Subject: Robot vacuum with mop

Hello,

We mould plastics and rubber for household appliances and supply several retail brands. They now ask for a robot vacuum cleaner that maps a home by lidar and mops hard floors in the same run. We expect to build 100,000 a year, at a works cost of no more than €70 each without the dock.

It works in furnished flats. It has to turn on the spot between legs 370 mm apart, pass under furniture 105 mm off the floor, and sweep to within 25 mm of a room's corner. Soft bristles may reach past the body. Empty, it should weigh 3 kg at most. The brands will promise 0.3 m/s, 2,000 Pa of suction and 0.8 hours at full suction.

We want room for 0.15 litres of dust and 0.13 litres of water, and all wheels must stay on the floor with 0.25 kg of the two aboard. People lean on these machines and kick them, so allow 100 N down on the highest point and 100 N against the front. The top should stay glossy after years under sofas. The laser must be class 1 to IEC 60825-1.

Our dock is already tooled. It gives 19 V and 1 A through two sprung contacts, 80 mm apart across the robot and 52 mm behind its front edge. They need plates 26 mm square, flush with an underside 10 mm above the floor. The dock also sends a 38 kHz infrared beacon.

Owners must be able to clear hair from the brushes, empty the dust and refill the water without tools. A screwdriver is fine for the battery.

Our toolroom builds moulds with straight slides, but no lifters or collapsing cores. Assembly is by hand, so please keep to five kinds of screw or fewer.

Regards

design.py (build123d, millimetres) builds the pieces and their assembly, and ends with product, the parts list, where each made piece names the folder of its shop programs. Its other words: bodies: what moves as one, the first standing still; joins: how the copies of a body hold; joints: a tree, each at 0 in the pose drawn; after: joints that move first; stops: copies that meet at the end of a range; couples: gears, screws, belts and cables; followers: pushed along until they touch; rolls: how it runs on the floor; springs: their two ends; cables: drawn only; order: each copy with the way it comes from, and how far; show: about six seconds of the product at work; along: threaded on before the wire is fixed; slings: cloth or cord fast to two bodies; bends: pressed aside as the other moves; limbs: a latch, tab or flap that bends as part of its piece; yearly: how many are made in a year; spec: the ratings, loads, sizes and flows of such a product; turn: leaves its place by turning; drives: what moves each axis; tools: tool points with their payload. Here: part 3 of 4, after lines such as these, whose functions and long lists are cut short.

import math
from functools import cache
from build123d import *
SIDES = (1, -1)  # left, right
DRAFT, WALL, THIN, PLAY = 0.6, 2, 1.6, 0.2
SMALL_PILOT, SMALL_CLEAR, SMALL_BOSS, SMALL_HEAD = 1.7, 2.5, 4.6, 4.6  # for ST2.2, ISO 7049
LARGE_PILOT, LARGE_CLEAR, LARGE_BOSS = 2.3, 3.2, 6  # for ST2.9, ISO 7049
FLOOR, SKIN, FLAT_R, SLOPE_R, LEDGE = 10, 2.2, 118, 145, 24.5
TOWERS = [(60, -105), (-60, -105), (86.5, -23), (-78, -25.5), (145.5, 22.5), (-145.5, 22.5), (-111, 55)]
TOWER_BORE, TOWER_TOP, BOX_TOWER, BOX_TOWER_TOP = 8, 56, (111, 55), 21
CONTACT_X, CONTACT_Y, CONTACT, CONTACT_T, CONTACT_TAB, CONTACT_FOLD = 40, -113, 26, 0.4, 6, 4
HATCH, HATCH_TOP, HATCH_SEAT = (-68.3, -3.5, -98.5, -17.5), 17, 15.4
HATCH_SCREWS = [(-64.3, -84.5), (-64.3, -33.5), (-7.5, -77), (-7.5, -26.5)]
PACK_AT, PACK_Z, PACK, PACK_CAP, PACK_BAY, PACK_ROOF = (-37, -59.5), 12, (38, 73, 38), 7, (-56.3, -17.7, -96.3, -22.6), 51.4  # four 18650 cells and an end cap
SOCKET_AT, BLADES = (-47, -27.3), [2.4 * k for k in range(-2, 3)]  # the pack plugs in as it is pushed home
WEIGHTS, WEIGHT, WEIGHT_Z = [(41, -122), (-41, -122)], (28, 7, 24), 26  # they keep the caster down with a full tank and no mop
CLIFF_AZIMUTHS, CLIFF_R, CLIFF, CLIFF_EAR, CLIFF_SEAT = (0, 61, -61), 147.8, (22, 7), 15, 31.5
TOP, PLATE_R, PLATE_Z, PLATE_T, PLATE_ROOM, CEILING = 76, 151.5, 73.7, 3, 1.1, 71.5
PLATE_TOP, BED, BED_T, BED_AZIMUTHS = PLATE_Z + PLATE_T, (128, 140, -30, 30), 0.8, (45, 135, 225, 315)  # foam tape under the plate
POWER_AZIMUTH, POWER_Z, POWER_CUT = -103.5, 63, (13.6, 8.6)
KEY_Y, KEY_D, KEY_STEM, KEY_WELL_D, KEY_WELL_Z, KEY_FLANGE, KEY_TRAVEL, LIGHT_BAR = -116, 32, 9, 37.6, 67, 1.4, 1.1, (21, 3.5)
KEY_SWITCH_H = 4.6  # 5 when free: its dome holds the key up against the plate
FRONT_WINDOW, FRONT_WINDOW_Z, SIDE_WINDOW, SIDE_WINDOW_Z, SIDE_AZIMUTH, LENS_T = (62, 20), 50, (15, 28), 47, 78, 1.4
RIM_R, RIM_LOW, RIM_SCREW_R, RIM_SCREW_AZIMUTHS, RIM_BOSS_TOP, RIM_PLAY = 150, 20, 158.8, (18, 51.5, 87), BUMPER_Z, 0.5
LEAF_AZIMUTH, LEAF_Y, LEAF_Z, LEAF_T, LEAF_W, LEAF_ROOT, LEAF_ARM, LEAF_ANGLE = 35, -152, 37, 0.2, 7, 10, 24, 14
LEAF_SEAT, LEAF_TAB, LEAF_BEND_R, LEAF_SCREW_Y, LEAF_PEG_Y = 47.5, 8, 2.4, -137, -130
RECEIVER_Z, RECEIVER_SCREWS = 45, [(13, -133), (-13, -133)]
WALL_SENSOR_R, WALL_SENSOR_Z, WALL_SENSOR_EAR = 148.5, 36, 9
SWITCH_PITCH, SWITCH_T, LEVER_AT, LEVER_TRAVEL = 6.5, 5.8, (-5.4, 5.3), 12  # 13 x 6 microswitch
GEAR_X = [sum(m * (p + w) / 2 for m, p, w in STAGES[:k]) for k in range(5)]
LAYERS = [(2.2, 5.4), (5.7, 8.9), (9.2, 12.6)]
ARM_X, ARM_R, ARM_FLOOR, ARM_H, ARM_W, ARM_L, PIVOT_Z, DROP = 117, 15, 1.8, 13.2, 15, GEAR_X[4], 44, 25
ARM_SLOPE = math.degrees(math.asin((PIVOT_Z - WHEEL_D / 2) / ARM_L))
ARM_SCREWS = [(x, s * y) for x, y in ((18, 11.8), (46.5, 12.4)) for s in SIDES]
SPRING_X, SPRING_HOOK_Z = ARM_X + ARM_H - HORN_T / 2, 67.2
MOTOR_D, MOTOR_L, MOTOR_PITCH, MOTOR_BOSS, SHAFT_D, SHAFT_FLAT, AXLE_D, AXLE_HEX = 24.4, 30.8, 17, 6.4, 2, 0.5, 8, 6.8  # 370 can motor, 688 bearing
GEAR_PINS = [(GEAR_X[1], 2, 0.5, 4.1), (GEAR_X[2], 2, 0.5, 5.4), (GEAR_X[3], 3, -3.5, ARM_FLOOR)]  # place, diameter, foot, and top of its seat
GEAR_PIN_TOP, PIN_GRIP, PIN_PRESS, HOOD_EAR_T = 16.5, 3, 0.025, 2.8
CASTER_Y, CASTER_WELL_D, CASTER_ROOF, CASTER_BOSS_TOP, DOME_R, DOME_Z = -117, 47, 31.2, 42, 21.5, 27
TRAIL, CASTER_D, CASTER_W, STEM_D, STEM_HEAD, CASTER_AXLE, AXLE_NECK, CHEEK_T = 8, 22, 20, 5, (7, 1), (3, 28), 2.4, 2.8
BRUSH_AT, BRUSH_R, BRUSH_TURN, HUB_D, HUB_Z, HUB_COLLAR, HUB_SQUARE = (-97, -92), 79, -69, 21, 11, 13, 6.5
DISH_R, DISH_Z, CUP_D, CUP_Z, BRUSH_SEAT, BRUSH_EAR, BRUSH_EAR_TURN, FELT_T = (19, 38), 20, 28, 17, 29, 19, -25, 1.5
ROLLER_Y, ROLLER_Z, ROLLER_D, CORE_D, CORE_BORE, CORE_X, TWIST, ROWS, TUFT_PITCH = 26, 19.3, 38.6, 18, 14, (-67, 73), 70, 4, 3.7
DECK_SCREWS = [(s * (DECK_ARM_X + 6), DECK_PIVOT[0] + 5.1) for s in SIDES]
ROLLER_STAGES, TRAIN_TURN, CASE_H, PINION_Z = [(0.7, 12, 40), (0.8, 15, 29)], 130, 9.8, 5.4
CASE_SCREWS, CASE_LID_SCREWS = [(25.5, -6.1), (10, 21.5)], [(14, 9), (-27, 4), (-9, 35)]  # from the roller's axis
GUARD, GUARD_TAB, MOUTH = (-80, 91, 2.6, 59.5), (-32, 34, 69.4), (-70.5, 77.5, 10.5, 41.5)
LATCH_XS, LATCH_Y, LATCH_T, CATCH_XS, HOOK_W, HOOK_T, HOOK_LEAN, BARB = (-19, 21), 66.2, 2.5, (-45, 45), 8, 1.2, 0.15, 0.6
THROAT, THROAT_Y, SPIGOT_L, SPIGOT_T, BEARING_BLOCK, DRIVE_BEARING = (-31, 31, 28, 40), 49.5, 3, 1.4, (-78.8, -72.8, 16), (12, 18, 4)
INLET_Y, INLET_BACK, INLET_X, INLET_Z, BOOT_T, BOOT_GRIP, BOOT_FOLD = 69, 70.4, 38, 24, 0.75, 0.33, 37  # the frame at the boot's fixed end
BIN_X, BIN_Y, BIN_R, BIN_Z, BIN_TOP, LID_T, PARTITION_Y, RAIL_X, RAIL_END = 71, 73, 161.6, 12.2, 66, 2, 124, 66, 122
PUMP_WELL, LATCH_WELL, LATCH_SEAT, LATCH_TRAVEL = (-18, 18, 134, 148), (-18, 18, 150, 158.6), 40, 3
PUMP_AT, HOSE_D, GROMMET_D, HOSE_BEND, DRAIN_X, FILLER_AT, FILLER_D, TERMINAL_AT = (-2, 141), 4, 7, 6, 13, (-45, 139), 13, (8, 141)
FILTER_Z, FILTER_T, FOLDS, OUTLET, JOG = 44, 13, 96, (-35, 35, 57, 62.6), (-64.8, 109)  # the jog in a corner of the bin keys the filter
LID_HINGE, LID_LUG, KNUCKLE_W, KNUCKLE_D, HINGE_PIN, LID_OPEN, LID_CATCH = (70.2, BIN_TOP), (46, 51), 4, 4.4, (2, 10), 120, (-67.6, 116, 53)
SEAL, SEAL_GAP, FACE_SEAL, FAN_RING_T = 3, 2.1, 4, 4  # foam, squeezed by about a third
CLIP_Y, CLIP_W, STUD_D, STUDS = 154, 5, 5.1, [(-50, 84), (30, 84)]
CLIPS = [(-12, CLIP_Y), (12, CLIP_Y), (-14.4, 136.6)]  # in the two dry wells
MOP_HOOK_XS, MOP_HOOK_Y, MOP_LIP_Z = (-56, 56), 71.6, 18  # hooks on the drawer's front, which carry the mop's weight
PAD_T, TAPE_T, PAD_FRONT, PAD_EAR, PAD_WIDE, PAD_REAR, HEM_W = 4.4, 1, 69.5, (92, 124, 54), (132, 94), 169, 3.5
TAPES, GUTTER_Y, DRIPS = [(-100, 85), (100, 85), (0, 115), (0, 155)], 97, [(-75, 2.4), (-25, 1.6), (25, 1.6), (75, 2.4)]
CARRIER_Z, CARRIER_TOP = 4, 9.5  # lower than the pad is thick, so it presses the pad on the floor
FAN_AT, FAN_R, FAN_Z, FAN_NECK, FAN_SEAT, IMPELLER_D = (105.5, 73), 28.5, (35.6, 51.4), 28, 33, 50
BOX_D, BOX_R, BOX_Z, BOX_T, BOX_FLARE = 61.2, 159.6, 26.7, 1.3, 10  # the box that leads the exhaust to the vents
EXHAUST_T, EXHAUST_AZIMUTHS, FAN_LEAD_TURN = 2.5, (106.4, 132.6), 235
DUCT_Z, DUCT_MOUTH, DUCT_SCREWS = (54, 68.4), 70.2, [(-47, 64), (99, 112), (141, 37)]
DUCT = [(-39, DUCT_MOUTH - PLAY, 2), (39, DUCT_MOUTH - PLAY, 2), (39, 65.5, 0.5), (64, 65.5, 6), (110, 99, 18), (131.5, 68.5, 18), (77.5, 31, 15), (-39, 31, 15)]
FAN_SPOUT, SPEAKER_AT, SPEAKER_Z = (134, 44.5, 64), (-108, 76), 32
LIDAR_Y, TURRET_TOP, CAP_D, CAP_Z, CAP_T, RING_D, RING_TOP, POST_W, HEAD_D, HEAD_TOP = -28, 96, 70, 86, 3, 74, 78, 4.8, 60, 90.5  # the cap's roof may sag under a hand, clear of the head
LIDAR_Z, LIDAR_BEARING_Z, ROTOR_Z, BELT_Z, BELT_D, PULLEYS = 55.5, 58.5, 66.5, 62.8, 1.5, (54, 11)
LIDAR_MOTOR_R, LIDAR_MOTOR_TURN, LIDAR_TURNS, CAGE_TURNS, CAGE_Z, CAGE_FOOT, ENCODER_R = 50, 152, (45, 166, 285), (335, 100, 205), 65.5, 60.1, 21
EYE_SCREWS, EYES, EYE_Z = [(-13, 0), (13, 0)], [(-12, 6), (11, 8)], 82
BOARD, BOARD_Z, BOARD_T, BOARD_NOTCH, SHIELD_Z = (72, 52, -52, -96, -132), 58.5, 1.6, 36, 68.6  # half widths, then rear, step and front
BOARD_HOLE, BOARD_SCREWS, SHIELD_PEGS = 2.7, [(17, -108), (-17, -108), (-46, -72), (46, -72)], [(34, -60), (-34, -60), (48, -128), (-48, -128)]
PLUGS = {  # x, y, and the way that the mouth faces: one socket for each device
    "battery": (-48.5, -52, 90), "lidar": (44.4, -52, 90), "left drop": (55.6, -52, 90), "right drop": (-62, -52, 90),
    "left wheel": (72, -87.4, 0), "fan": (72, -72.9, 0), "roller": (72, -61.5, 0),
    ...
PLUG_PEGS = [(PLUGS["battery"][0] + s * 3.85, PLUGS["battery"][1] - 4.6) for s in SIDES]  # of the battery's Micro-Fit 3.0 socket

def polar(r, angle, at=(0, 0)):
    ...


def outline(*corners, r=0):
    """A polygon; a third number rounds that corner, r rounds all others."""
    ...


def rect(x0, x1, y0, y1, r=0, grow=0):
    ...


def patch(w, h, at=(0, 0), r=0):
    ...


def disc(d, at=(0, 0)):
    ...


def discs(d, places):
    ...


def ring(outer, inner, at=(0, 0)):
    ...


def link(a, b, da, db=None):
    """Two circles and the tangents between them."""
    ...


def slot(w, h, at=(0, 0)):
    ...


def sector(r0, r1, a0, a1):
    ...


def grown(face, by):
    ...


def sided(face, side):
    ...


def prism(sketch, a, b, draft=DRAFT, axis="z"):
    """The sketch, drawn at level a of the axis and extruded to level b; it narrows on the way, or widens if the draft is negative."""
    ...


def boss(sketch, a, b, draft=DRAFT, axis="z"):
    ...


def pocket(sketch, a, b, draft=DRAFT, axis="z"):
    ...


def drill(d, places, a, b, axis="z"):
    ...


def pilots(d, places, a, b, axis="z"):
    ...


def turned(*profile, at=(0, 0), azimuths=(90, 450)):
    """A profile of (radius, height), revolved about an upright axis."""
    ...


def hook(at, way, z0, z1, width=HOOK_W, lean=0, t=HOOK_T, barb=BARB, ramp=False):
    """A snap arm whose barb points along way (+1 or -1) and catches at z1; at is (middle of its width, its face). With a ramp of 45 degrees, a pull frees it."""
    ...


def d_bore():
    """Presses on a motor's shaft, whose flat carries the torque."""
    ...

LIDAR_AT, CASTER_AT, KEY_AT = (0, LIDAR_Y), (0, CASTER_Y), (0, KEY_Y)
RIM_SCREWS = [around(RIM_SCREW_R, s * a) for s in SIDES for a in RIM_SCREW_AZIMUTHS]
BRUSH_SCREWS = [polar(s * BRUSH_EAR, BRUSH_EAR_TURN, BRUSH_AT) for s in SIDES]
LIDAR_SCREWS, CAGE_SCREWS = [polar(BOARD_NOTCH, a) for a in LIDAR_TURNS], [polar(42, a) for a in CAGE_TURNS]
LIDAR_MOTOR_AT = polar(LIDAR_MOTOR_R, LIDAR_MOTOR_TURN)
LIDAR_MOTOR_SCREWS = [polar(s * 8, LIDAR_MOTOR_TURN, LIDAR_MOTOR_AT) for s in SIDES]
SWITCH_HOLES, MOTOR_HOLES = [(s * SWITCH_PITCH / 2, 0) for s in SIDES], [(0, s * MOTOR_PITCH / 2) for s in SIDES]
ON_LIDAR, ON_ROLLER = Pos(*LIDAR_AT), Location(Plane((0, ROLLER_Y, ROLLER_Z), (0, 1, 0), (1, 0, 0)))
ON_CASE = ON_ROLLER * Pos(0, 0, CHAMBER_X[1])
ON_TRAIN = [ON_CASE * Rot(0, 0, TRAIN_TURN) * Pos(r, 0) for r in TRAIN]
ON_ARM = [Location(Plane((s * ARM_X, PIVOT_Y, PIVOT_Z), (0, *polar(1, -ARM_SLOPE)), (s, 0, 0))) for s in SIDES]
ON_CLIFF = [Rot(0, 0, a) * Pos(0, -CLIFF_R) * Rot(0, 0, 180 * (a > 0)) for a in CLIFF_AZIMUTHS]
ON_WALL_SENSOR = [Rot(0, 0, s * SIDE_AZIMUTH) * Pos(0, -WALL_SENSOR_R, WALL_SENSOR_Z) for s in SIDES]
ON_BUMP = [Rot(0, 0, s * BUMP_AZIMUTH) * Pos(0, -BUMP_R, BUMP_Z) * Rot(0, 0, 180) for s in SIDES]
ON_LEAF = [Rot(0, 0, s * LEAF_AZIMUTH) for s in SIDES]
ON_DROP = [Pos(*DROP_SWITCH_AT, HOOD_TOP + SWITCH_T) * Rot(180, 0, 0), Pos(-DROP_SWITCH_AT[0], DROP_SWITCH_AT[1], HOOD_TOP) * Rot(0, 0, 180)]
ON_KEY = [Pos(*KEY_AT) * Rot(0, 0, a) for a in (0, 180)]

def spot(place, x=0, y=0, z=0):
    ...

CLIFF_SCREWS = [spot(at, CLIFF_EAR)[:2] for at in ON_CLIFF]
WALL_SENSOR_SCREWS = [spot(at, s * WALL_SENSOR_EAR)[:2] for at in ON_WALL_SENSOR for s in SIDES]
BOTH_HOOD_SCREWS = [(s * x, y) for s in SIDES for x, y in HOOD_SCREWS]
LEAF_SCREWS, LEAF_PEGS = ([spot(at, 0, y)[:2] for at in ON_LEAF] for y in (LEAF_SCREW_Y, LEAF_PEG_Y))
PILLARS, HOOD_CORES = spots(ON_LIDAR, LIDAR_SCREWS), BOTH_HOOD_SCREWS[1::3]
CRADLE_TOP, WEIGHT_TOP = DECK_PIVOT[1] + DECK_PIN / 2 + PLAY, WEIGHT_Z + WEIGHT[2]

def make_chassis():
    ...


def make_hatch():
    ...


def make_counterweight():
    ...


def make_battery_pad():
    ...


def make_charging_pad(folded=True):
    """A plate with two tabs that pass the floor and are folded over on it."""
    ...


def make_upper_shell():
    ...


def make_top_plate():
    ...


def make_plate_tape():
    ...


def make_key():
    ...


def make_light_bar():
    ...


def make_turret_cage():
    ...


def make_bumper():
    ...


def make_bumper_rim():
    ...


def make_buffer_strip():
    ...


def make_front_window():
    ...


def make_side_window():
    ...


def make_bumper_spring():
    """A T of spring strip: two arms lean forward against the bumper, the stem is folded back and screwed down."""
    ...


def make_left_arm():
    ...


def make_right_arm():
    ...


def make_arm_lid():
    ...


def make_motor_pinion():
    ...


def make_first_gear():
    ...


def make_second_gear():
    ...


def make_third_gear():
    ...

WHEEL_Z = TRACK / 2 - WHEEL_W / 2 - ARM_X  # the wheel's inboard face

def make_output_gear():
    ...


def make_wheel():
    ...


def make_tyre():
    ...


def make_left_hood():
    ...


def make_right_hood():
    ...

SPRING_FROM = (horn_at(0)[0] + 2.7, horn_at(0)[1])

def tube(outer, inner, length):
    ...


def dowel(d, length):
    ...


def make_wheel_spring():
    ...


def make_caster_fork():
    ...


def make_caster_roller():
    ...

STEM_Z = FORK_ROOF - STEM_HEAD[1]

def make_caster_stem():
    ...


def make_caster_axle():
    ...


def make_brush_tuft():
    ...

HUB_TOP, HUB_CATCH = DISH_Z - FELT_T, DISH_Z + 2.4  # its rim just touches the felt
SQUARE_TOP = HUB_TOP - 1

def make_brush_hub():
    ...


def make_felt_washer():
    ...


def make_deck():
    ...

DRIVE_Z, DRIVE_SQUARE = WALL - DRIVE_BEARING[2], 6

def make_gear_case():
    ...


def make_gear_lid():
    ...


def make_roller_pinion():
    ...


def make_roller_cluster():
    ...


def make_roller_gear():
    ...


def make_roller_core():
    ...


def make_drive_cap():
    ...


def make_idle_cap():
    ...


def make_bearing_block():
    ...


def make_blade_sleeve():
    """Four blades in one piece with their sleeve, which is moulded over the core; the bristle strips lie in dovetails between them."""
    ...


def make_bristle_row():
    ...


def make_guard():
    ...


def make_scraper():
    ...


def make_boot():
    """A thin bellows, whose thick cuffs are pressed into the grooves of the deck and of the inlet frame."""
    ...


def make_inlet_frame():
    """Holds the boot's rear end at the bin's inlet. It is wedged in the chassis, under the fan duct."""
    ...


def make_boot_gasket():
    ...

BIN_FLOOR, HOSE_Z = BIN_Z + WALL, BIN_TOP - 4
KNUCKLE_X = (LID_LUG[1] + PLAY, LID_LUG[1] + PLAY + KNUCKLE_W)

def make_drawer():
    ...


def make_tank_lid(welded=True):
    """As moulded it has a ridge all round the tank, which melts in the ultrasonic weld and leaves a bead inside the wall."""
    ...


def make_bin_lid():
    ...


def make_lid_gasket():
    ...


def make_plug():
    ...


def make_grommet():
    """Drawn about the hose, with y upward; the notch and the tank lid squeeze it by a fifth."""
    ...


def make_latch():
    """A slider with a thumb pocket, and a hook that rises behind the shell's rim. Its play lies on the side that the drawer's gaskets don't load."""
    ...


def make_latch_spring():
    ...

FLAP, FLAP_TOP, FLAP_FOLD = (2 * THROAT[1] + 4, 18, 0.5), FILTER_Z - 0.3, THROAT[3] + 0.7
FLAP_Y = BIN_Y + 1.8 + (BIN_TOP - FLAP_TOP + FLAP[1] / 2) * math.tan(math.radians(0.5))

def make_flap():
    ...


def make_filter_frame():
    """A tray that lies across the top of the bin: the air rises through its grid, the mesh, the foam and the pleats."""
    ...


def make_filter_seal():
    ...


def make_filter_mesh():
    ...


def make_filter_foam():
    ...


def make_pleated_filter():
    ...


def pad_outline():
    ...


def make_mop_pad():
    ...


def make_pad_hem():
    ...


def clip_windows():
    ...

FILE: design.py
def make_mop_carrier():
    plan, face = grown(pad_outline(), -4) & disc(2 * BIN_R), CARRIER_Z + 1.8
    lips = [sided(outline((36, GUARD[3] + 2, 1), (88, GUARD[3] + 2, 4), (93, PAD_FRONT + 6), (36, PAD_FRONT + 6)), s) for s in SIDES]
    gutter = lambda grow: rect(-78, 78, GUTTER_Y - 2, GUTTER_Y + 2, 1, grow) + rect(DRAIN_X - 3, DRAIN_X + 3, GUTTER_Y, PUMP_AT[1] + 3, 1, grow)
    with BuildPart() as carrier:
        boss(plan + lips, CARRIER_Z, face, 0)
        boss(plan - grown(plan, -1.5), face, CARRIER_TOP - 0.7, 1)
        boss([rect(x - 0.7, x + 0.7, PAD_FRONT + 4.5, y) for x, y in ((-102, 122.5), (-50, 152), (-20, 158), (50, 152), (102, 122.5))], face, CARRIER_TOP - 0.7, 1)
        boss(gutter(1.5), face, CARRIER_TOP - 0.7, 1)
        pocket(gutter(0), CARRIER_TOP, face, 0)
        for x, d in DRIPS:
            drill(d, [(x, GUTTER_Y)], CARRIER_Z, face)
        boss(discs(7, STUDS), face, BIN_Z, 1)
        boss(discs(STUD_D, STUDS), BIN_Z, BIN_Z + 3.6, 0.5)
        pocket(discs(2.6, STUDS), CARRIER_Z, BIN_Z + 2.1, 1)
        boss(patch(8, 1.6, (0, CLIP_Y)), face, BIN_Z, 1)
        pocket(clip_windows(), CARRIER_Z, face, 0)
        for x, y in CLIPS:
            add(hook((x, y + 1.1), 1, face, BIN_FLOOR - 0.05, CLIP_W, t=1.4, ramp=True))
        for x in MOP_HOOK_XS:  # square hooks: the carrier is unclipped at the rear, and tilted off them
            add(hook((x, MOP_HOOK_Y), 1, face, MOP_LIP_Z + 0.05, lean=HOOK_LEAN, t=1.5, barb=0.8))
    return carrier.part


# The air's way from the bin through the fan to the vents

def box_outline(wall=0):
    """Its front wall runs straight across, and its rear wall flares by twice BOX_FLARE."""
    return link(FAN_AT, polar(100, BOX_FLARE, FAN_AT), BOX_D - 2 * wall, BOX_D + 200 * math.sin(math.radians(BOX_FLARE)) - 2 * wall)


def make_fan_box():
    """A tub round the fan, open toward the vents and roofed by the duct. The exhaust also sweeps through the slotted seat, under the motor."""
    floor, foot = BOX_Z + BOX_T, BOX_TOWER_TOP
    with BuildPart() as box:
        boss(box_outline(), DUCT_Z[0], BOX_Z, 0.5)
        pocket(box_outline(BOX_T), DUCT_Z[0], floor, 0.5)
        add(prism(disc(2 * BOX_R), DUCT_Z[0], BOX_Z, 0.5), mode=Mode.INTERSECT)
        with Locations(FAN_AT), PolarLocations(0, 4):
            boss(sector(FAN_NECK / 2 + 1.3, FAN_NECK / 2 + 3, 35, 80), floor, FAN_SEAT)
        boss(rect(FAN_SPOUT[0] - 5, FAN_SPOUT[0] - 3.6, FAN_AT[1] - BOX_D / 2 + 1, FAN_SPOUT[1] - 0.1), floor, FAN_Z[0] + 6)  # keeps the fan from turning
        boss(ring(FAN_NECK - 5.3, FAN_NECK - 8, FAN_AT), BOX_Z, BOX_Z - 2, 3)  # spigot into the chassis
        boss(disc(LARGE_BOSS, BOX_TOWER), BOX_Z, foot)
        boss(disc(LARGE_BOSS - 1, BOX_TOWER), floor, foot + 9.3)
        pilots(LARGE_PILOT, [BOX_TOWER], foot, foot + 8.3)
        pocket(patch(6, 6, FAN_LEAD), DUCT_Z[0], DUCT_Z[0] - 2.4, 0)  # for the fan's lead
    return box.part


FAN_LEAD = polar(BOX_D / 2, FAN_LEAD_TURN, FAN_AT)


def make_exhaust_foam():
    with BuildPart() as foam:
        boss(sector(BOX_R - EXHAUST_T, BOX_R, *EXHAUST_AZIMUTHS), BOX_Z + BOX_T, DUCT_Z[0], 0)
    return foam.part

def make_fan_duct():
    """An open channel on a plate, which is also the roof of the fan's box."""
    low, high = DUCT_Z
    ears = [link(at, polar(9, way, at), 6, 12) for at, way in zip(DUCT_SCREWS, (330, 280, 110))]
    with BuildPart() as duct:
        boss(outline(*DUCT) + (box_outline() & disc(2 * BOX_R)) + ears, low, low + THIN, 0)
        boss(outline(*DUCT), low + THIN, high)
        boss(rect(OUTLET[0] - 3.6, OUTLET[1] + 3.6, low, BIN_TOP + 0.2), DUCT_MOUTH - 1.5, DUCT_MOUTH, 0, "y")  # seat of the gasket
        pocket(grown(outline(*DUCT), -THIN), high, low + THIN)
        pocket(rect(*OUTLET, 1.5), DUCT_MOUTH, DUCT_MOUTH - 3, 1, "y")
        drill(FAN_NECK + 0.4, [FAN_AT], low, low + THIN)
        drill(SMALL_CLEAR, DUCT_SCREWS, low, low + THIN)
    return duct.part


def make_duct_lid():
    with BuildPart() as lid:
        boss(outline(*DUCT), DUCT_Z[1], DUCT_Z[1] + THIN, 0)
        boss(grown(outline(*DUCT), -THIN - 0.15) - grown(outline(*DUCT), -THIN - 1.3), DUCT_Z[1], DUCT_Z[1] - 1.2, 3)
    return lid.part


def make_duct_gasket():
    with BuildPart() as gasket:
        boss(rect(OUTLET[0] - 3.5, OUTLET[1] + 3.5, DUCT_Z[0], BIN_TOP, 1) - rect(*OUTLET, 1.5), 0, FACE_SEAL, 0)
    return gasket.part


def make_fan_ring():
    return tube(FAN_NECK + 9, FAN_NECK - 0.8, FAN_RING_T)


# Lidar, drawn about its axis

BEARING_TOP, ROTOR_TOP = LIDAR_BEARING_Z + 7, ROTOR_Z + WALL


def make_lidar_base():
    face = LIDAR_Z + WALL
    with BuildPart() as base:
        boss(disc(HEAD_D + 2) + link((0, 0), LIDAR_MOTOR_AT, 40, 27) + [link((0, 0), at, 22, 9) for at in LIDAR_SCREWS], LIDAR_Z, face, 0)
        boss(disc(36), face, BEARING_TOP)
        pocket(disc(29), LIDAR_BEARING_Z, face, 3)
        pocket(disc(32.6), BEARING_TOP, LIDAR_BEARING_Z)  # seat of a 6804 bearing, with crush ribs
        with PolarLocations(0, 6):
            boss(outline((15.96, LIDAR_BEARING_Z), (17, LIDAR_BEARING_Z), (17, BEARING_TOP), (16.4, BEARING_TOP), (15.96, BEARING_TOP - 1.5)), -0.6, 0.6, 0, "y")
        drill(8, [(0, 0)], LIDAR_Z, face)
        pocket(patch(5.4, 4, (ENCODER_R, 0)), LIDAR_Z, face, 0)
        drill(MOTOR_BOSS + 0.1, [LIDAR_MOTOR_AT], LIDAR_Z, face)
        drill(2.2, LIDAR_MOTOR_SCREWS, LIDAR_Z, face)
        drill(LARGE_CLEAR, LIDAR_SCREWS, LIDAR_Z, face)
    return base.part


def groove(d):
    """Corners of a vee in which the belt lies at diameter d, from below."""
    root, lip = d / 2 - BELT_D / 2, d / 2 + 0.6
    return [(lip, BELT_Z - 2.3), (lip, BELT_Z - 1.5), (root, BELT_Z - 0.27 * BELT_D), (root, BELT_Z + 0.27 * BELT_D), (lip, BELT_Z + 1.5)]


def make_lidar_rotor():
    inner = PULLEYS[0] / 2 - 2.3
    with BuildPart() as rotor:
        add(turned((8.2, LIDAR_BEARING_Z), (9.5, LIDAR_BEARING_Z), (9.7, LIDAR_BEARING_Z + 0.5), (9.8, BEARING_TOP), (11, BEARING_TOP), (11.1, ROTOR_Z), (inner, ROTOR_Z), (inner + 0.1, BELT_Z - 2.3), *groove(PULLEYS[0]),
                   (PULLEYS[0] / 2 + 0.6, ROTOR_Z), (HEAD_D / 2 + 0.05, ROTOR_Z), (HEAD_D / 2, ROTOR_TOP), (8.31, ROTOR_TOP)))
        with PolarLocations(0, 6):  # crush ribs that centre it in the bearing
            boss(outline((9, LIDAR_BEARING_Z + 0.2), (9.6, LIDAR_BEARING_Z + 0.2), (10.02, LIDAR_BEARING_Z + 1.2), (10.02, BEARING_TOP), (9, BEARING_TOP)), -0.6, 0.6, 0, "y")
        boss([sector(ENCODER_R - 0.6, ENCODER_R + 0.6, 24 * k, 24 * k + (12 if k else 6)) for k in range(15)], ROTOR_Z, BELT_Z - 1, 1)  # encoder teeth, one narrow as the index
        boss(discs(SMALL_BOSS, EYE_SCREWS), ROTOR_TOP, ROTOR_TOP + 5)
        pilots(SMALL_PILOT, EYE_SCREWS, ROTOR_TOP + 5, ROTOR_Z + 1)
        boss(ring(HEAD_D - 3.1, HEAD_D - 5.7) - rect(-1.05, 1.05, -HEAD_D, 0), ROTOR_TOP, ROTOR_TOP + 3, 1)  # spigot for the hood, with a keyway
    return rotor.part


def make_lidar_hood():
    with BuildPart() as hood:
        add(turned((HEAD_D / 2, ROTOR_TOP), (HEAD_D / 2 - 0.3, HEAD_TOP, 2), (0, HEAD_TOP), (0, HEAD_TOP - 1.5), (HEAD_D / 2 - 1.8, HEAD_TOP - 1.5, 0.6), (HEAD_D / 2 - 1.5, ROTOR_TOP)))
        boss(rect(-1.15, 1.15, 1 - HEAD_D / 2, 3.2 - HEAD_D / 2), HEAD_TOP - 1.5, ROTOR_TOP + 0.3, 0.5)  # key that lines the eyes up
        pocket([disc(d + 0.6, (x, EYE_Z)) for x, d in EYES], HEAD_D, 10, 0, "y")
    return hood.part


def make_lidar_pulley():
    lip = PULLEYS[1] / 2 + 0.6
    with BuildPart() as pulley:
        add(turned((0, BELT_Z - 2.3), *groove(PULLEYS[1]), (lip, BELT_Z + 2.3), (0, BELT_Z + 2.3)))
        pocket(d_bore(), 0, TOP, 0)
    return pulley.part


# Main board and its shield

def board_outline():
    wide, narrow, rear, step, front = BOARD
    half = [(wide, rear), (wide, step), (narrow, step), (narrow, front)]
    return outline(*half, *[(-x, y) for x, y in half[::-1]], r=1.5) - disc(2 * BOARD_NOTCH, LIDAR_AT) - disc(9, PILLARS[2])


def make_main_board():
    with BuildPart() as board:
        boss(board_outline(), 0, BOARD_T, 0)
        drill(BOARD_HOLE, BOARD_SCREWS + SHIELD_PEGS, 0, BOARD_T)
        drill(3, PLUG_PEGS, 0, BOARD_T)
    return board.part


def make_board_shield():
    plan = board_outline() - disc(RING_D + 3, LIDAR_AT) - disc(KEY_WELL_D + 5, KEY_AT)
    with BuildPart() as shield:
        boss(plan, SHIELD_Z, SHIELD_Z + 1, 0)
        boss(discs(4.6, SHIELD_PEGS), SHIELD_Z, BOARD_Z + BOARD_T, 1)
        boss(discs(3, SHIELD_PEGS), BOARD_Z + BOARD_T, BOARD_Z - 1, 0)
    return shield.part



def screw(d, length, head, high, pointed):
    tip = [(0.1 * d, -length), (d / 2, 0.8 * d - length)] if pointed else [(0.38 * d, -length), (d / 2, 0.12 * d - length)]
    with BuildPart() as piece:
        add(turned((0, -length), *tip, (d / 2, 0), (head / 2, 0), (head / 2, 0.55 * high), (0.33 * head, high), (0, high)))
        pocket(patch(0.5 * head, 0.11 * head) + patch(0.11 * head, 0.5 * head), high, 0.45 * high, 0)
    return piece.part


def make_small_screw():
    return screw(2.2, 6.5, 4.2, 1.8, True)


def make_large_screw():
    return screw(2.9, 9.5, 5.5, 2.4, True)


def make_motor_screw():
    return screw(3, 5, 5.6, 2.4, False)


def make_lidar_motor_screw():
    return screw(2, 4, 4, 1.6, False)


def bearing(bore, outside, width):
    """Inner and outer ring."""
    split = bore + 0.31 * (outside - bore)
    with BuildPart() as outer:
        boss(ring(outside, split + 0.1), 0, width, 0)
        for z, to in ((0, 0.3), (width, width - 0.3)):
            pocket(disc(outside - 0.31 * (outside - bore)), z, to, 0)
    return tube(split, bore, width), outer.part


def make_clip():
    with BuildPart() as clip:
        boss(ring(9, 4) - outline((0, 0), (-3.2, 5), (3.2, 5)) - rect(-1.67, 1.67, 0, 5), 0, 0.7, 0)
    return clip.part


def can_motor(length, holes, thread, encoder=False):
    with BuildPart() as motor:
        add(turned((0, -length), (MOTOR_D / 2, -length, 0.8), (MOTOR_D / 2, 0, 0.8), (MOTOR_BOSS / 2, 0), (MOTOR_BOSS / 2, 1.5), (0, 1.5)))
        boss([patch(2, 0.5, at) for at in MOTOR_HOLES], -length, -length - 2.6, 0)  # tabs
        if encoder:
            boss(disc(22), -length - 1, -length - 2, 0)  # Hall board
            boss([patch(3, 1.5, polar(8.6, a)) for a in (45, 135)], -length - 2, -length - 5, 0)
        drill(SHAFT_D + 0.06, [(0, 0)], -length - 3, 2)
        drill(thread, holes, 0, -4)
    return motor.part


def motor_rotor(length, flat, reach, encoder=False):
    with BuildPart() as rotor:
        boss(disc(SHAFT_D), -length - 5.5 * encoder, reach, 0)
        pocket(rect(SHAFT_FLAT, SHAFT_D, -SHAFT_D, SHAFT_D), flat, reach, 0)
        if encoder:
            boss(disc(13), -length - 2.8, -length - 5.3, 0)  # magnet disc
    return rotor.part


def make_brush_motor():
    with BuildPart() as motor:
        boss(disc(CUP_D - 1), 0, 14, 0)
        boss(link((-BRUSH_EAR, 0), (BRUSH_EAR, 0), 6), 3, 4.6, 0)
        boss(disc(CUP_D - 3.6), 0, -3, 0)
        boss(disc(MOTOR_D), 14, 27, 0)
        boss([patch(0.5, 2, at) for at in MOTOR_HOLES], 27, 29.5, 0)
        drill(8.1, [(0, 0)], -3, 8)
        drill(SMALL_CLEAR, [(s * BRUSH_EAR, 0) for s in SIDES], 0, 5)
    return motor.part


def make_brush_shaft():
    with BuildPart() as shaft:
        boss(disc(8), HUB_CATCH - 0.05, BRUSH_SEAT + 7.9, 0)
        boss(disc(HUB_COLLAR), SQUARE_TOP, HUB_CATCH - 0.05, 0)
        boss(patch(HUB_SQUARE, HUB_SQUARE, r=1.2), HUB_Z + THIN, SQUARE_TOP, 0)
    return shaft.part


def make_fan_housing():
    reach, y0, y1 = FAN_SPOUT[0] - FAN_AT[0], FAN_SPOUT[1] - FAN_AT[1], FAN_SPOUT[2] - FAN_AT[1]
    with BuildPart() as fan:
        boss(disc(2 * FAN_R) + rect(0, reach, y0, y1), *FAN_Z, 0)
        boss(disc(FAN_NECK), FAN_Z[0] - 6, DUCT_Z[0] + 1.2, 0)  # motor below, inlet above
        pocket(disc(2 * FAN_R - 3) + rect(0, reach, y0 + 1.5, y1 - 1.5), FAN_Z[0] + 1.5, FAN_Z[1] - 1.5, 0)
        drill(FAN_NECK - 3, [(0, 0)], FAN_Z[1] - 2, DUCT_Z[1])
        drill(3.06, [(0, 0)], FAN_Z[0] - 5, FAN_Z[0] + 2)
    return fan.part


def make_fan_impeller():
    low = FAN_Z[0] + 2.2
    with BuildPart() as impeller:
        boss(disc(IMPELLER_D), low, low + 1.2, 0)
        boss(disc(9), low, low + 6, 15)
        boss(disc(3), FAN_Z[0] - 4.9, low, 0)
        with PolarLocations(0, 9):
            boss(outline((10, 0), (16, 6.5), (19.8, 15), (19, 15.5), (15.1, 7), (9.3, 0.7)), low + 1, FAN_Z[1] - 2.2, 0)
    return impeller.part


def make_battery():
    cap, x, y = PACK[1] / 2 - PACK_CAP, SOCKET_AT[0] - PACK_AT[0], SOCKET_AT[1] - PACK_AT[1]
    with BuildPart() as pack:
        boss([disc(18.9, (x * 9.4, PACK[2] / 2 + z * 9.55)) for x in SIDES for z in SIDES] + [patch(PACK[0] - 6, 19, (0, PACK[2] / 2)), patch(19, PACK[2] - 4, (0, PACK[2] / 2))], -PACK[1] / 2, cap, 0, "y")
        boss(patch(PACK[0] - 0.3, PACK[2], (0, PACK[2] / 2), 2), cap, PACK[1] / 2, 0, "y")  # end cap behind the cells, with the protection board and the receptacle
        pocket([patch(0.6, 4.2, (x + at, y)) for at in BLADES], PACK[2], PACK[2] - 4.5, 0)
    return pack.part


def make_battery_socket():
    with BuildPart() as socket:
        boss(patch(6.9, 13.9, r=2), 0, WALL, 0)
        boss(patch(8.4, 16, r=1), 0, -1, 0)
        boss([patch(3.6, 0.6, (0, at)) for at in BLADES], -5, WALL + 1.6, 0)
    return socket.part


def make_switch():
    with BuildPart() as case:
        boss(rect(-6.4, 6.4, -1.5, 5, 0.4), 0, SWITCH_T, 0)
        boss([patch(0.5, 3.5, (x, -3.25)) for x in (-5.08, 0, 5.08)], 2.3, 3.5, 0)
        drill(2, SWITCH_HOLES, 0, SWITCH_T)
        drill(1, [LEVER_AT], 1.2, 4.6)
    return case.part


def make_switch_lever():
    with BuildPart() as lever:
        boss(Pos(*LEVER_AT) * Rot(0, 0, 12.5) * (disc(0.9) + rect(0, 10.8, -0.15, 0.15)), 1.3, 4.5, 0)
    return lever.part


def make_key_switch():
    with BuildPart() as case:
        boss(patch(6, 6, r=0.3), 0, 3.5, 0)
        boss([patch(9, 0.7, (0, s * 2.25)) for s in SIDES], 0, 0.3, 0)
        drill(3.6, [(0, 0)], 2, 3.5)
    return case.part


def make_key_button():
    with BuildPart() as button:
        boss(disc(3.5), 2 + KEY_TRAVEL, KEY_SWITCH_H, 0)
    return button.part


def make_power_switch():
    with BuildPart() as switch:
        boss(patch(15, 10.5, r=0.8), 0, -1.4, 0, "y")
        boss(outline((-5, -1), (5, -1), (5, -2.8), (0, -1.9), (-5, -1.6)), -3.2, 3.2, 0)
        boss(patch(POWER_CUT[0] - 0.4, POWER_CUT[1] - 0.2), 0, 11, 0, "y")
        boss([sided(outline((6, 2.4), (POWER_CUT[0] / 2 + 0.7, 2.4), (6.5, 7), (6, 7)), s) for s in SIDES], -2, 2, 0)  # catches
        boss([patch(0.6, 3.6, (s * 2.5, 0)) for s in SIDES], 11, 16, 0, "y")
    return switch.part


def make_cliff_sensor():
    with BuildPart() as sensor:
        boss(patch(*CLIFF, r=1), LEDGE, LEDGE + 5, 0)
        boss(rect(CLIFF[0] / 2 - 3, CLIFF[0] / 2, -2.6, 2.6), LEDGE + 5, CLIFF_SEAT, 0)
        boss(rect(CLIFF[0] / 2 - 3, CLIFF_EAR, -2.6, 2.6) + disc(5.2, (CLIFF_EAR, 0)), CLIFF_SEAT, CLIFF_SEAT + THIN, 0)
        drill(SMALL_CLEAR, [(CLIFF_EAR, 0)], CLIFF_SEAT, TOP)
        drill(5.4, [(s * 6, 0) for s in SIDES], LEDGE, LEDGE + 2.5)
        add([Solid.make_sphere(2.2, Plane((s * 6, 0, LEDGE + 2.5))) for s in SIDES])  # emitter and receiver
    return sensor.part


def make_wall_sensor():
    with BuildPart() as sensor:
        boss(slot(2 * WALL_SENSOR_EAR + 5, 5), 0, THIN, 0)
        boss(patch(12, 11, r=1), 0, 19, 0)
        drill(SMALL_CLEAR, [(s * WALL_SENSOR_EAR, 0) for s in SIDES], 0, THIN)
        boss(discs(5, [(0, 5), (0, 13)]), -5, -6.2, 20, "y")
    return sensor.part


def make_dock_receiver():
    with BuildPart() as receiver:
        boss(rect(-17, 17, -150, RECEIVER_SCREWS[0][1] + 3.5, 2), RECEIVER_Z, RECEIVER_Z + THIN, 0)
        boss(rect(-20, 20, -151.5, -144, 1), RECEIVER_Z, RECEIVER_Z + 10, 0)
        boss(discs(5, [(x, FRONT_WINDOW_Z) for x in (-12, 0, 12)]), -151, -152.8, 20, "y")
        drill(SMALL_CLEAR, RECEIVER_SCREWS, RECEIVER_Z, TOP)
    return receiver.part


def make_speaker():
    with BuildPart() as speaker:
        add(turned((0, 0.8), (4, 0.8), (11.5, 2), (12.5, 2.4), (14, 2.4), (14, 0), (11.6, 0), (7, -1.6), (7, -4), (0, -4)))
    return speaker.part


PUMP = (15, 12, 32)
PORTS = (PUMP_AT[0] - 4, PUMP_AT[0] + 3)
PUMP_TOP = BIN_FLOOR + PUMP[2]


def make_pump():
    with BuildPart() as pump:
        boss(patch(*PUMP[:2], PUMP_AT, 3), BIN_FLOOR, PUMP_TOP, 0)
        boss(discs(2.4, [(x, PUMP_AT[1]) for x in PORTS]), PUMP_TOP, PUMP_TOP + 5, 0)
        drill(1.4, [(x, PUMP_AT[1]) for x in PORTS], PUMP_TOP - 4, PUMP_TOP + 5)
    return pump.part


def hose(x0, x1, top, end):
    """An arch of 2 x 4 tube from a port of the pump."""
    y = PUMP_AT[1]
    with BuildPart() as piece:
        with BuildLine():
            FilletPolyline((x0, y, PUMP_TOP + 0.5), (x0, y, top), (x1, y, top), (x1, y, end), radius=min(HOSE_BEND, abs(x1 - x0) / 2 - 0.1))
        with BuildSketch(Plane((x0, y, PUMP_TOP + 0.5))):
            Circle(HOSE_D / 2)
            Circle(HOSE_D / 4, mode=Mode.SUBTRACT)
        sweep()
    return piece.part


def make_suction_hose():
    return hose(PORTS[0], PUMP_WELL[0] - 12, HOSE_Z, BIN_FLOOR + 1.5)


def make_drip_hose():
    return hose(PORTS[1], DRAIN_X, PUMP_TOP + 12, BIN_Z - 1.6)


def make_pump_terminal():
    with BuildPart() as block:
        boss(patch(11.9, 7.9), 0, LID_T, 0)
        boss(patch(14, 10), LID_T, LID_T + 0.6, 60)  # flange, and ramp for the contacts
        boss([patch(1, 0.5, (s * 3, 2.8)) for s in SIDES], 0, -2, 0)
    return block.part


def make_pump_contacts():
    top = CEILING - BIN_TOP - LID_T
    root = top - 1.5
    with BuildPart() as block:
        boss(patch(12, 9), root, top, 0)
        for s in SIDES:
            boss(outline((-3.5, root), (0, 0.05), (3.5, root), (3, root), (0, 0.3), (-3, root)), s * 2, s * 4, 0, "x")
    return block.part


def make_hook_tape():
    with BuildPart() as tape:
        boss(patch(40, 12, r=1), 0, TAPE_T, 0)
    return tape.part


def make_rangefinder():
    foot = ROTOR_TOP + 5
    with BuildPart() as core:
        boss(patch(34, 12, r=2), foot, foot + THIN, 0)
        boss(rect(-19, 19, 5, 8), foot, HEAD_TOP - 3, 0)  # sensor board
        for x, d in EYES:  # laser, lens
            boss(disc(d, (x, EYE_Z)), 6, 22, 0, "y")
        drill(SMALL_CLEAR, EYE_SCREWS, foot, foot + THIN)
    return core.part


def make_fixed_coil():
    with BuildPart() as coil:
        boss(disc(7.9), LIDAR_Z, LIDAR_Z + WALL, 0)
        boss(disc(15), LIDAR_Z + WALL, LIDAR_Z + 6.5, 0)
        drill(4, [(0, 0)], LIDAR_Z + 3, TOP)
    return coil.part


def make_turning_coil():
    with BuildPart() as coil:
        boss(ring(16.42, 4), LIDAR_Z + 7.1, ROTOR_TOP - 1, 0)
    return coil.part


def make_interrupter():
    with BuildPart() as fork:
        boss(patch(5.3, 3.9), LIDAR_Z, LIDAR_Z + WALL, 0)
        boss(patch(4.8, 5), LIDAR_Z + WALL, BELT_Z + 1.5, 0)
        pocket(patch(2.2, 6), BELT_Z - 1.8, TOP, 0)
    return fork.part


def make_lidar_belt():
    with BuildPart() as belt:
        path = link((0, 0), (LIDAR_MOTOR_R, 0), *PULLEYS).outer_wire()
        with BuildSketch(Plane(path @ 0, z_dir=path % 0)):
            Circle(BELT_D / 2)
        sweep(path=path)
    return belt.part


# Places

FLIP = Rot(180, 0, 0)
ON_BRUSH = Pos(*BRUSH_AT) * Rot(0, 0, BRUSH_TURN)
ON_BRUSH_MOTOR, ON_POWER = Pos(*BRUSH_AT, BRUSH_SEAT) * Rot(0, 0, BRUSH_EAR_TURN), Rot(0, 0, POWER_AZIMUTH) * Pos(0, -161.8, POWER_Z)
ON_CASTER, ON_FAN = Pos(*CASTER_AT), Pos(*FAN_AT)
ON_LIDAR_MOTOR = ON_LIDAR * Pos(*LIDAR_MOTOR_AT, LIDAR_Z) * Rot(0, 0, LIDAR_MOTOR_TURN + 90)
ON_SWITCH = ON_BUMP + ON_DROP
ON_KEY_SWITCH = [at * Pos(0, -KEY_STEM, BOARD_Z + BOARD_T) for at in ON_KEY]
ON_BLOCK = ON_ROLLER * Pos(0, 0, BEARING_BLOCK[1]) * FLIP
ACROSS = lambda x, y=0, z=0: Location(Plane((x, y, z), (0, 1, 0), (1, 0, 0)))  # z of the piece along x
REARWARD = lambda y: Pos(0, y, 0) * Rot(90, 0, 0) * Rot(0, 180, 0)  # z of the piece along y
ROW_TURN, SOCKET_TOP = -70, PACK_ROOF + WALL + 1.6


def from_above(places, z, on=Pos()):
    return [on * Pos(*at, z) for at in places]


def from_below(places, z, on=Pos()):
    return [on * Pos(*at, z) * FLIP for at in places]


SMALL_SCREWS = {
    "left arm": from_above(ARM_SCREWS, ARM_W, ON_ARM[0]), "right arm": from_above(ARM_SCREWS, ARM_W, ON_ARM[1]),
    "gear case": from_above(CASE_SCREWS, WALL, ON_CASE), "gear lid": from_above(CASE_LID_SCREWS, CASE_H + THIN, ON_CASE),
    "rangefinder": from_above(EYE_SCREWS, ROTOR_TOP + 5 + THIN, ON_LIDAR), "cage": from_below(CAGE_SCREWS, CAGE_Z, ON_LIDAR),
    "cliff sensors": from_above(CLIFF_SCREWS, CLIFF_SEAT + THIN), "wall sensors": from_above(WALL_SENSOR_SCREWS, WALL_SENSOR_Z + THIN),
    "receiver": from_above(RECEIVER_SCREWS, RECEIVER_Z + THIN), "leaf": from_above(LEAF_SCREWS, LEAF_SEAT + LEAF_T),
    "brush motor": from_above(BRUSH_SCREWS, BRUSH_SEAT + 3 + THIN), "duct": from_above(DUCT_SCREWS, DUCT_Z[0] + THIN), "board": from_above(BOARD_SCREWS, BOARD_Z + BOARD_T),
    "rim": from_below(RIM_SCREWS, RIM_BOSS_TOP - 1.6), "hatch": from_below(HATCH_SCREWS, HATCH_SEAT)}
LARGE_SCREWS = {
    "left wheel": from_below([(ARM_L, 0)], WHEEL_Z + 2.6, ON_ARM[0]), "right wheel": from_below([(ARM_L, 0)], WHEEL_Z + 2.6, ON_ARM[1]),
    "hoods": from_above(BOTH_HOOD_SCREWS, PIVOT_Z + HOOD_EAR_T), "deck": from_above(DECK_SCREWS, CRADLE_TOP + 0.8), "weights": from_above(WEIGHTS, WEIGHT_TOP + 0.8),
    "lidar": from_above(PILLARS, LIDAR_Z + WALL), "fan box": from_below([BOX_TOWER], BOX_TOWER_TOP - WALL), "shell": from_below(TOWERS, TOWER_TOP - WALL)}

if __name__ == "__main__":
    small_screw, large_screw, motor_screw, lidar_motor_screw = make_small_screw(), make_large_screw(), make_motor_screw(), make_lidar_motor_screw()
    plate_tape, bumper_spring, counterweight, hinge_pin = make_plate_tape(), make_bumper_spring(), make_counterweight(), dowel(*HINGE_PIN)
    charging_pad, key, side_window, arm_lid, wheel, tyre = make_charging_pad(), make_key(), make_side_window(), make_arm_lid(), make_wheel(), make_tyre()
    motor_pinion, first_gear, second_gear, third_gear, output_gear = make_motor_pinion(), make_first_gear(), make_second_gear(), make_third_gear(), make_output_gear()
    wheel_motor, wheel_rotor, wheel_spring = can_motor(MOTOR_L, MOTOR_HOLES, 3, True), motor_rotor(MOTOR_L, LAYERS[0][0], 9.5, True), make_wheel_spring()
    gear_pin, third_pin = (dowel(d, GEAR_PIN_TOP - foot) for _, d, foot, _ in GEAR_PINS[1:])
    wheel_bearing, roller_bearing, drive_bearing, lidar_bearing = bearing(8, 16, 5), bearing(5, 11, 5), bearing(*DRIVE_BEARING), bearing(20, 32, 7)
    tuft, bristle_row, fan_ring, hook_tape, washer = make_brush_tuft(), make_bristle_row(), make_fan_ring(), make_hook_tape(), tube(11, 3.7, 0.8)
    switch, switch_lever, key_switch, key_button, cliff_sensor, wall_sensor = make_switch(), make_switch_lever(), make_key_switch(), make_key_button(), make_cliff_sensor(), make_wall_sensor()
    assembly = Compound(children=[
        make_chassis(),  # Chassis-1
        make_upper_shell(),  # Upper shell-1
        make_top_plate(),  # Top plate-1
        *[Rot(0, 0, a) * Pos(0, 0, PLATE_Z - BED_T) * plate_tape for a in BED_AZIMUTHS],  # Plate tape
        ON_LIDAR * make_turret_cage(),  # Turret cage-1
        *[at * key for at in ON_KEY],  # Key
        Pos(*KEY_AT) * make_light_bar(),  # Light bar-1
        make_hatch(),  # Battery hatch-1
        Pos(*PACK_AT, PACK_Z) * make_battery(),  # Battery-1
        Pos(*SOCKET_AT, PACK_ROOF) * Rot(0, 0, 90) * make_battery_socket(),  # Battery socket-1
        Pos(*PACK_AT, PACK_ROOF - 2) * make_battery_pad(),  # Battery pad-1
        *[Pos(s * CONTACT_X, CONTACT_Y, FLOOR) * Rot(0, 0, 90) * charging_pad for s in SIDES],  # Charging pad
        *[Pos(*at, WEIGHT_Z) * counterweight for at in WEIGHTS],  # Counterweight
        *[at * washer for at in from_above(DECK_SCREWS, CRADLE_TOP) + from_above(WEIGHTS, WEIGHT_TOP)],  # Washer
        make_bumper(),  # Bumper-1
        make_bumper_rim(),  # Bumper rim-1
        make_buffer_strip(),  # Buffer strip-1
        make_front_window(),  # Front window-1
        *[Rot(0, 0, s * SIDE_AZIMUTH) * side_window for s in SIDES],  # Side window
        *[at * bumper_spring for at in ON_LEAF],  # Bumper spring
        ON_ARM[0] * make_left_arm(),  # Left arm-1
        ON_ARM[1] * make_right_arm(),  # Right arm-1
        *[at * arm_lid for at in ON_ARM],  # Arm lid
        *[at * wheel_motor for at in ON_ARM],  # Wheel motor
        *[at * wheel_rotor for at in ON_ARM],  # Wheel rotor
        *[at * motor_pinion for at in ON_ARM],  # Motor pinion
        *[at * Pos(GEAR_X[1], 0) * first_gear for at in ON_ARM],  # First gear
        *[at * Pos(GEAR_X[2], 0) * second_gear for at in ON_ARM],  # Second gear
        *[at * Pos(GEAR_X[3], 0) * third_gear for at in ON_ARM],  # Third gear
        *[at * Pos(ARM_L, 0) * output_gear for at in ON_ARM],  # Output gear
        *[at * Pos(x, 0, foot) * gear_pin for at in ON_ARM for x, _, foot, _ in GEAR_PINS[:2]],  # Gear pin
        *[at * Pos(x, 0, foot) * third_pin for at in ON_ARM for x, _, foot, _ in GEAR_PINS[2:]],  # Third pin
        *[at * Pos(ARM_L, 0, -5) * wheel_bearing[0] for at in ON_ARM],  # Wheel bearing inner
        *[at * Pos(ARM_L, 0, -5) * wheel_bearing[1] for at in ON_ARM],  # Wheel bearing outer
        *[at * Pos(ARM_L, 0, WHEEL_Z) * wheel for at in ON_ARM],  # Wheel
        *[at * Pos(ARM_L, 0, WHEEL_Z) * Rot(0, 0, 2 * ARM_SLOPE * k) * tyre for at, k in zip(ON_ARM, (1, 0))],  # Tyre
        make_left_hood(),  # Left hood-1
        make_right_hood(),  # Right hood-1
        *[Pos(s * SPRING_X, *SPRING_FROM) * Rot(-90, 0, 0) * wheel_spring for s in SIDES],  # Wheel spring
        ON_CASTER * make_caster_fork(),  # Caster fork-1
        ON_CASTER * Pos(0, 0, STEM_Z) * make_caster_stem(),  # Caster stem-1
        ON_CASTER * Pos(0, 0, CASTER_BOSS_TOP + 0.22) * make_clip(),  # Stem clip-1
        ACROSS(0, CASTER_Y + TRAIL, CASTER_D / 2) * make_caster_roller(),  # Caster roller-1
        ACROSS(-CASTER_AXLE[1] / 2, CASTER_Y + TRAIL, CASTER_D / 2) * make_caster_axle(),  # Caster axle-1
        ON_BRUSH_MOTOR * make_brush_motor(),  # Brush motor-1
        Pos(*BRUSH_AT) * make_brush_shaft(),  # Brush shaft-1
        Pos(*BRUSH_AT, DISH_Z - FELT_T) * make_felt_washer(),  # Felt washer-1
        ON_BRUSH * make_brush_hub(),  # Brush hub-1
        *[ON_BRUSH * Rot(0, 0, 120 * k) * tuft for k in range(3)],  # Brush tuft
        make_deck(),  # Deck-1
        ON_CASE * make_gear_case(),  # Gear case-1

        ON_CASE * make_gear_lid(),  # Gear lid-1
        ON_TRAIN[2] * can_motor(MOTOR_L, MOTOR_HOLES, 3),  # Roller motor-1
        ON_TRAIN[2] * motor_rotor(MOTOR_L, PINION_Z, 9.5),  # Roller rotor-1
        ON_TRAIN[2] * make_roller_pinion(),  # Roller pinion-1
        ON_TRAIN[1] * make_roller_cluster(),  # Roller cluster-1
        ON_TRAIN[1] * dowel(3, 12),  # Cluster pin-1
        ON_TRAIN[0] * make_roller_gear(),  # Roller gear-1
        ON_CASE * Pos(0, 0, DRIVE_Z) * drive_bearing[0],  # Drive bearing inner-1
        ON_CASE * Pos(0, 0, DRIVE_Z) * drive_bearing[1],  # Drive bearing outer-1
        ON_ROLLER * Pos(0, 0, CORE_X[0]) * make_roller_core(),  # Roller core-1
        ON_ROLLER * Pos(0, 0, CORE_X[1]) * make_drive_cap(),  # Drive cap-1
        ON_ROLLER * Pos(0, 0, CORE_X[0]) * FLIP * make_idle_cap(),  # Idle cap-1
        *[ON_ROLLER * Rot(0, 0, ROW_TURN + 360 * k / ROWS) * bristle_row for k in range(ROWS)],  # Bristle row
        ON_ROLLER * Rot(0, 0, ROW_TURN) * make_blade_sleeve(),  # Blade sleeve-1
        ON_BLOCK * make_bearing_block(),  # Bearing block-1
        ON_BLOCK * roller_bearing[0],  # Roller bearing inner-1
        ON_BLOCK * roller_bearing[1],  # Roller bearing outer-1
        make_guard(),  # Guard-1
        make_scraper(),  # Scraper-1
        make_boot(),  # Boot-1
        make_inlet_frame(),  # Inlet frame-1
        REARWARD(INLET_BACK) * make_boot_gasket(),  # Boot gasket-1
        make_drawer(),  # Drawer-1
        make_tank_lid(),  # Tank lid-1
        make_bin_lid(),  # Bin lid-1
        *[ACROSS(s * (KNUCKLE_X[1] + 0.3 - HINGE_PIN[1] / 2) - HINGE_PIN[1] / 2, *LID_HINGE) * hinge_pin for s in SIDES],  # Hinge pin
        Pos(0, 0, BIN_TOP - SEAL) * make_lid_gasket(),  # Lid gasket-1
        Pos(*FILLER_AT, BIN_TOP) * make_plug(),  # Filler plug-1
        make_latch(),  # Latch-1
        Pos(0, CLIP_Y, BIN_FLOOR) * make_latch_spring(),  # Latch spring-1
        Pos(0, FLAP_Y, FLAP_TOP - FLAP[1] / 2) * Rot(-89.5, 0, 0) * make_flap(),  # Flap-1
        Pos(0, 0, FILTER_Z) * make_filter_frame(),  # Filter frame-1
        Pos(0, 0, FILTER_Z + FILTER_T - SEAL - 2) * make_filter_seal(),  # Filter seal-1
        Pos(0, 0, FILTER_Z + 1.4) * make_filter_mesh(),  # Filter mesh-1
        Pos(0, 0, FILTER_Z + 1.7) * make_filter_foam(),  # Filter foam-1
        Pos(0, 0, FILTER_Z + 4.7) * make_pleated_filter(),  # Pleated filter-1
        make_pump(),  # Pump-1
        make_suction_hose(),  # Suction hose-1
        ACROSS(PUMP_WELL[0] - 2.8, PUMP_AT[1], HOSE_Z) * make_grommet(),  # Hose grommet-1
        make_drip_hose(),  # Drip hose-1
        Pos(*TERMINAL_AT, BIN_TOP) * make_pump_terminal(),  # Pump terminal-1
        Pos(*TERMINAL_AT, BIN_TOP + LID_T) * make_pump_contacts(),  # Pump contacts-1
        make_mop_carrier(),  # Mop carrier-1
        *[Pos(*at, CARRIER_Z - TAPE_T) * hook_tape for at in TAPES],  # Hook tape
        make_mop_pad(),  # Mop pad-1
        make_pad_hem(),  # Pad hem-1
        ON_FAN * make_fan_housing(),  # Fan-1
        ON_FAN * make_fan_impeller(),  # Impeller-1
        *[ON_FAN * Pos(0, 0, z) * fan_ring for z in (FAN_Z[0] - FAN_RING_T, FAN_Z[1])],  # Fan ring
        make_fan_box(),  # Fan box-1
        make_exhaust_foam(),  # Exhaust foam-1
        make_fan_duct(),  # Fan duct-1
        make_duct_lid(),  # Duct lid-1
        REARWARD(DUCT_MOUTH) * make_duct_gasket(),  # Duct gasket-1
        ON_LIDAR * make_lidar_base(),  # Lidar base-1
        ON_LIDAR * Pos(0, 0, LIDAR_BEARING_Z) * lidar_bearing[0],  # Lidar bearing inner-1
        ON_LIDAR * Pos(0, 0, LIDAR_BEARING_Z) * lidar_bearing[1],  # Lidar bearing outer-1
        ON_LIDAR * make_lidar_rotor(),  # Lidar rotor-1
        ON_LIDAR * make_rangefinder(),  # Rangefinder-1
        ON_LIDAR * make_lidar_hood(),  # Lidar hood-1
        ON_LIDAR * make_fixed_coil(),  # Fixed coil-1
        ON_LIDAR * make_turning_coil(),  # Turning coil-1
        ON_LIDAR * Pos(ENCODER_R, 0) * make_interrupter(),  # Interrupter-1
        ON_LIDAR_MOTOR * can_motor(12.3, [(0, 8), (0, -8)], 2),  # Lidar motor-1
        ON_LIDAR_MOTOR * motor_rotor(12.3, BELT_Z - 2.3 - LIDAR_Z, 10),  # Lidar motor rotor-1
        ON_LIDAR_MOTOR * Pos(0, 0, -LIDAR_Z) * make_lidar_pulley(),  # Lidar pulley-1
        ON_LIDAR * Pos(0, 0, BELT_Z) * Rot(0, 0, LIDAR_MOTOR_TURN) * make_lidar_belt(),  # Lidar belt-1
        Pos(0, 0, BOARD_Z) * make_main_board(),  # Main board-1
        make_board_shield(),  # Board shield-1
        *[at * key_switch for at in ON_KEY_SWITCH],  # Key switch
        *[at * key_button for at in ON_KEY_SWITCH],  # Key button
        *[at * switch for at in ON_SWITCH],  # Microswitch
        *[at * switch_lever for at in ON_SWITCH],  # Switch lever
        *[at * cliff_sensor for at in ON_CLIFF],  # Cliff sensor
        *[at * wall_sensor for at in ON_WALL_SENSOR],  # Wall sensor
        make_dock_receiver(),  # Dock receiver-1
        Pos(*SPEAKER_AT, SPEAKER_Z) * make_speaker(),  # Speaker-1
        ON_POWER * make_power_switch(),  # Power switch-1
        *[at * small_screw for group in SMALL_SCREWS.values() for at in group],  # Small screw
        *[at * large_screw for group in LARGE_SCREWS.values() for at in group],  # Large screw
        *[at * motor_screw for on, z in ((ON_ARM[0], ARM_FLOOR), (ON_ARM[1], ARM_FLOOR), (ON_TRAIN[2], WALL)) for at in from_above(MOTOR_HOLES, z, on)],  # Motor screw
        *[at * lidar_motor_screw for at in from_above(LIDAR_MOTOR_SCREWS, LIDAR_Z + WALL, ON_LIDAR)],  # Lidar motor screw
    ])


# The product

X, Y, Z, NX, NY, NZ = (1, 0, 0), (0, 1, 0), (0, 0, 1), (-1, 0, 0), (0, -1, 0), (0, 0, -1)
HANDS = [("left", 1, 1), ("right", 2, -1)]  # name, number of the copy, side
BLACK, GLOSS, GREY, WHITE = "#333333 plastic", "#2b2b2b gloss plastic", "#5a5a5c plastic", "white plastic"


def copies(name, *numbers):
    return [f"{name}-{k}" for k in numbers]


def screws(*groups):
    """The copies' names of these groups of screws."""
    every = [(group, f"{name}-{k + 1}") for name, table in (("Small screw", SMALL_SCREWS), ("Large screw", LARGE_SCREWS)) for k, group in enumerate(g for g, places in table.items() for _ in places)]
    return [copy for group, copy in every if group in groups]


def made(material, finish, *names, **more):
    return {name: {"folder": name.lower().replace(" ", "_"), "material": material, "finish": finish, **more} for name in names}


def bought(what, material, finish, grams, **more):
    return {"bought": what, "material": material, "finish": finish, "grams": grams, **more}


def tapped(d, pitch, holes):
    return [{"male": False, "d": d, "pitch": pitch, "from": [*at, 0], "to": [*at, -4]} for at in holes]


def put(names, way=None, travel=60, **more):
    return {"put": names if isinstance(names, list) else [names], **({"from": way, "travel": travel} if way else {}), **more}


def hinge(name, on, moves, at, axis, **more):
    return {"name": name, "type": "hinge", "on": on, "moves": moves, "at": at, "axis": axis, **more}


def slide(name, on, at, axis, travel, **more):
    return {"name": name, "type": "slide", "on": on, "moves": name, "at": at, "axis": axis, "range": [0, travel], **more}


def arm_pins(k):
    return [*copies("Gear pin", 2 * k - 1, 2 * k), f"Third pin-{k}"]


def arm_steps(hand, k, side):
    out, inward = (side, 0, 0), (-side, 0, 0)
    return {"group": f"{hand} module", "steps": [
        put(f"{hand.title()} arm-1"), put(arm_pins(k), out), put([f"Wheel bearing outer-{k}", f"Wheel bearing inner-{k}"], inward),
        {"group": f"{hand} motor", "steps": [put([f"Wheel motor-{k}", f"Wheel rotor-{k}"])]}, put(f"@{hand} motor", inward), put(copies("Motor screw", 2 * k - 1, 2 * k), out),
        *[put(f"{gear}-{k}", out) for gear in ("Motor pinion", "First gear", "Second gear", "Output gear", "Third gear", "Arm lid")], put(screws(f"{hand} arm"), out),
        {"group": f"{hand} tyred wheel", "steps": [put(f"Wheel-{k}"), put(f"Tyre-{k}", in_place="poured")]},  # moulded over the wheel
        put(f"@{hand} tyred wheel", inward), put(screws(f"{hand} wheel"), inward)]}


def wires(d, colours, *points, ends=()):
    """Cores side by side. A point lies on the frame, or is (body, place, direction); ends: where each core ends, if they part."""
    route = [p if isinstance(p[0], str) else ("frame", p, None) for p in points]
    places, cores, across = [Vector(p[1]) for p in route], [[] for _ in colours.split()], Vector(X)
    for i, (body, _, way) in enumerate(route):
        way = Vector(way) if way else ((places[i] - places[i - 1]).normalized() + (places[i + 1] - places[i]).normalized()).normalized()
        across = way.cross(Vector(Z)).normalized() if abs(way.Z) < 0.95 else across
        for k, core in enumerate(cores):
            core.append([body, tuple(places[i] + across * (d + 0.1) * (k - (len(cores) - 1) / 2)), tuple(way)])
    for core, end in zip(cores, ends):
        core[-1][1] = end
    return [{"d": d, "finish": f"{colour} plastic", "through": core} for colour, core in zip(colours.split(), cores)]


def lead(plug, d, colours, *points, ends=()):
    x, y, way = PLUGS[plug]
    return wires(d, colours, ("frame", (*polar(-3, way, (x, y)), BOARD_Z + BOARD_T + 2.4), (*polar(1, way), 0)), *points, ends=ends)


def motor_lead(plug, d, body, motor, back, way, *points):
    return lead(plug, d, "red black", *points, (body, spot(motor, z=back), way), ends=[spot(motor, *tab, back) for tab in MOTOR_HOLES])


def switch_lead(plug, switch, way, *points):
    return lead(plug, 0.9, "white black", *points, ("frame", spot(switch, 0, -4.4, 2.9), way), ends=[spot(switch, x, -4.4, 2.9) for x in (-5.08, 0)])
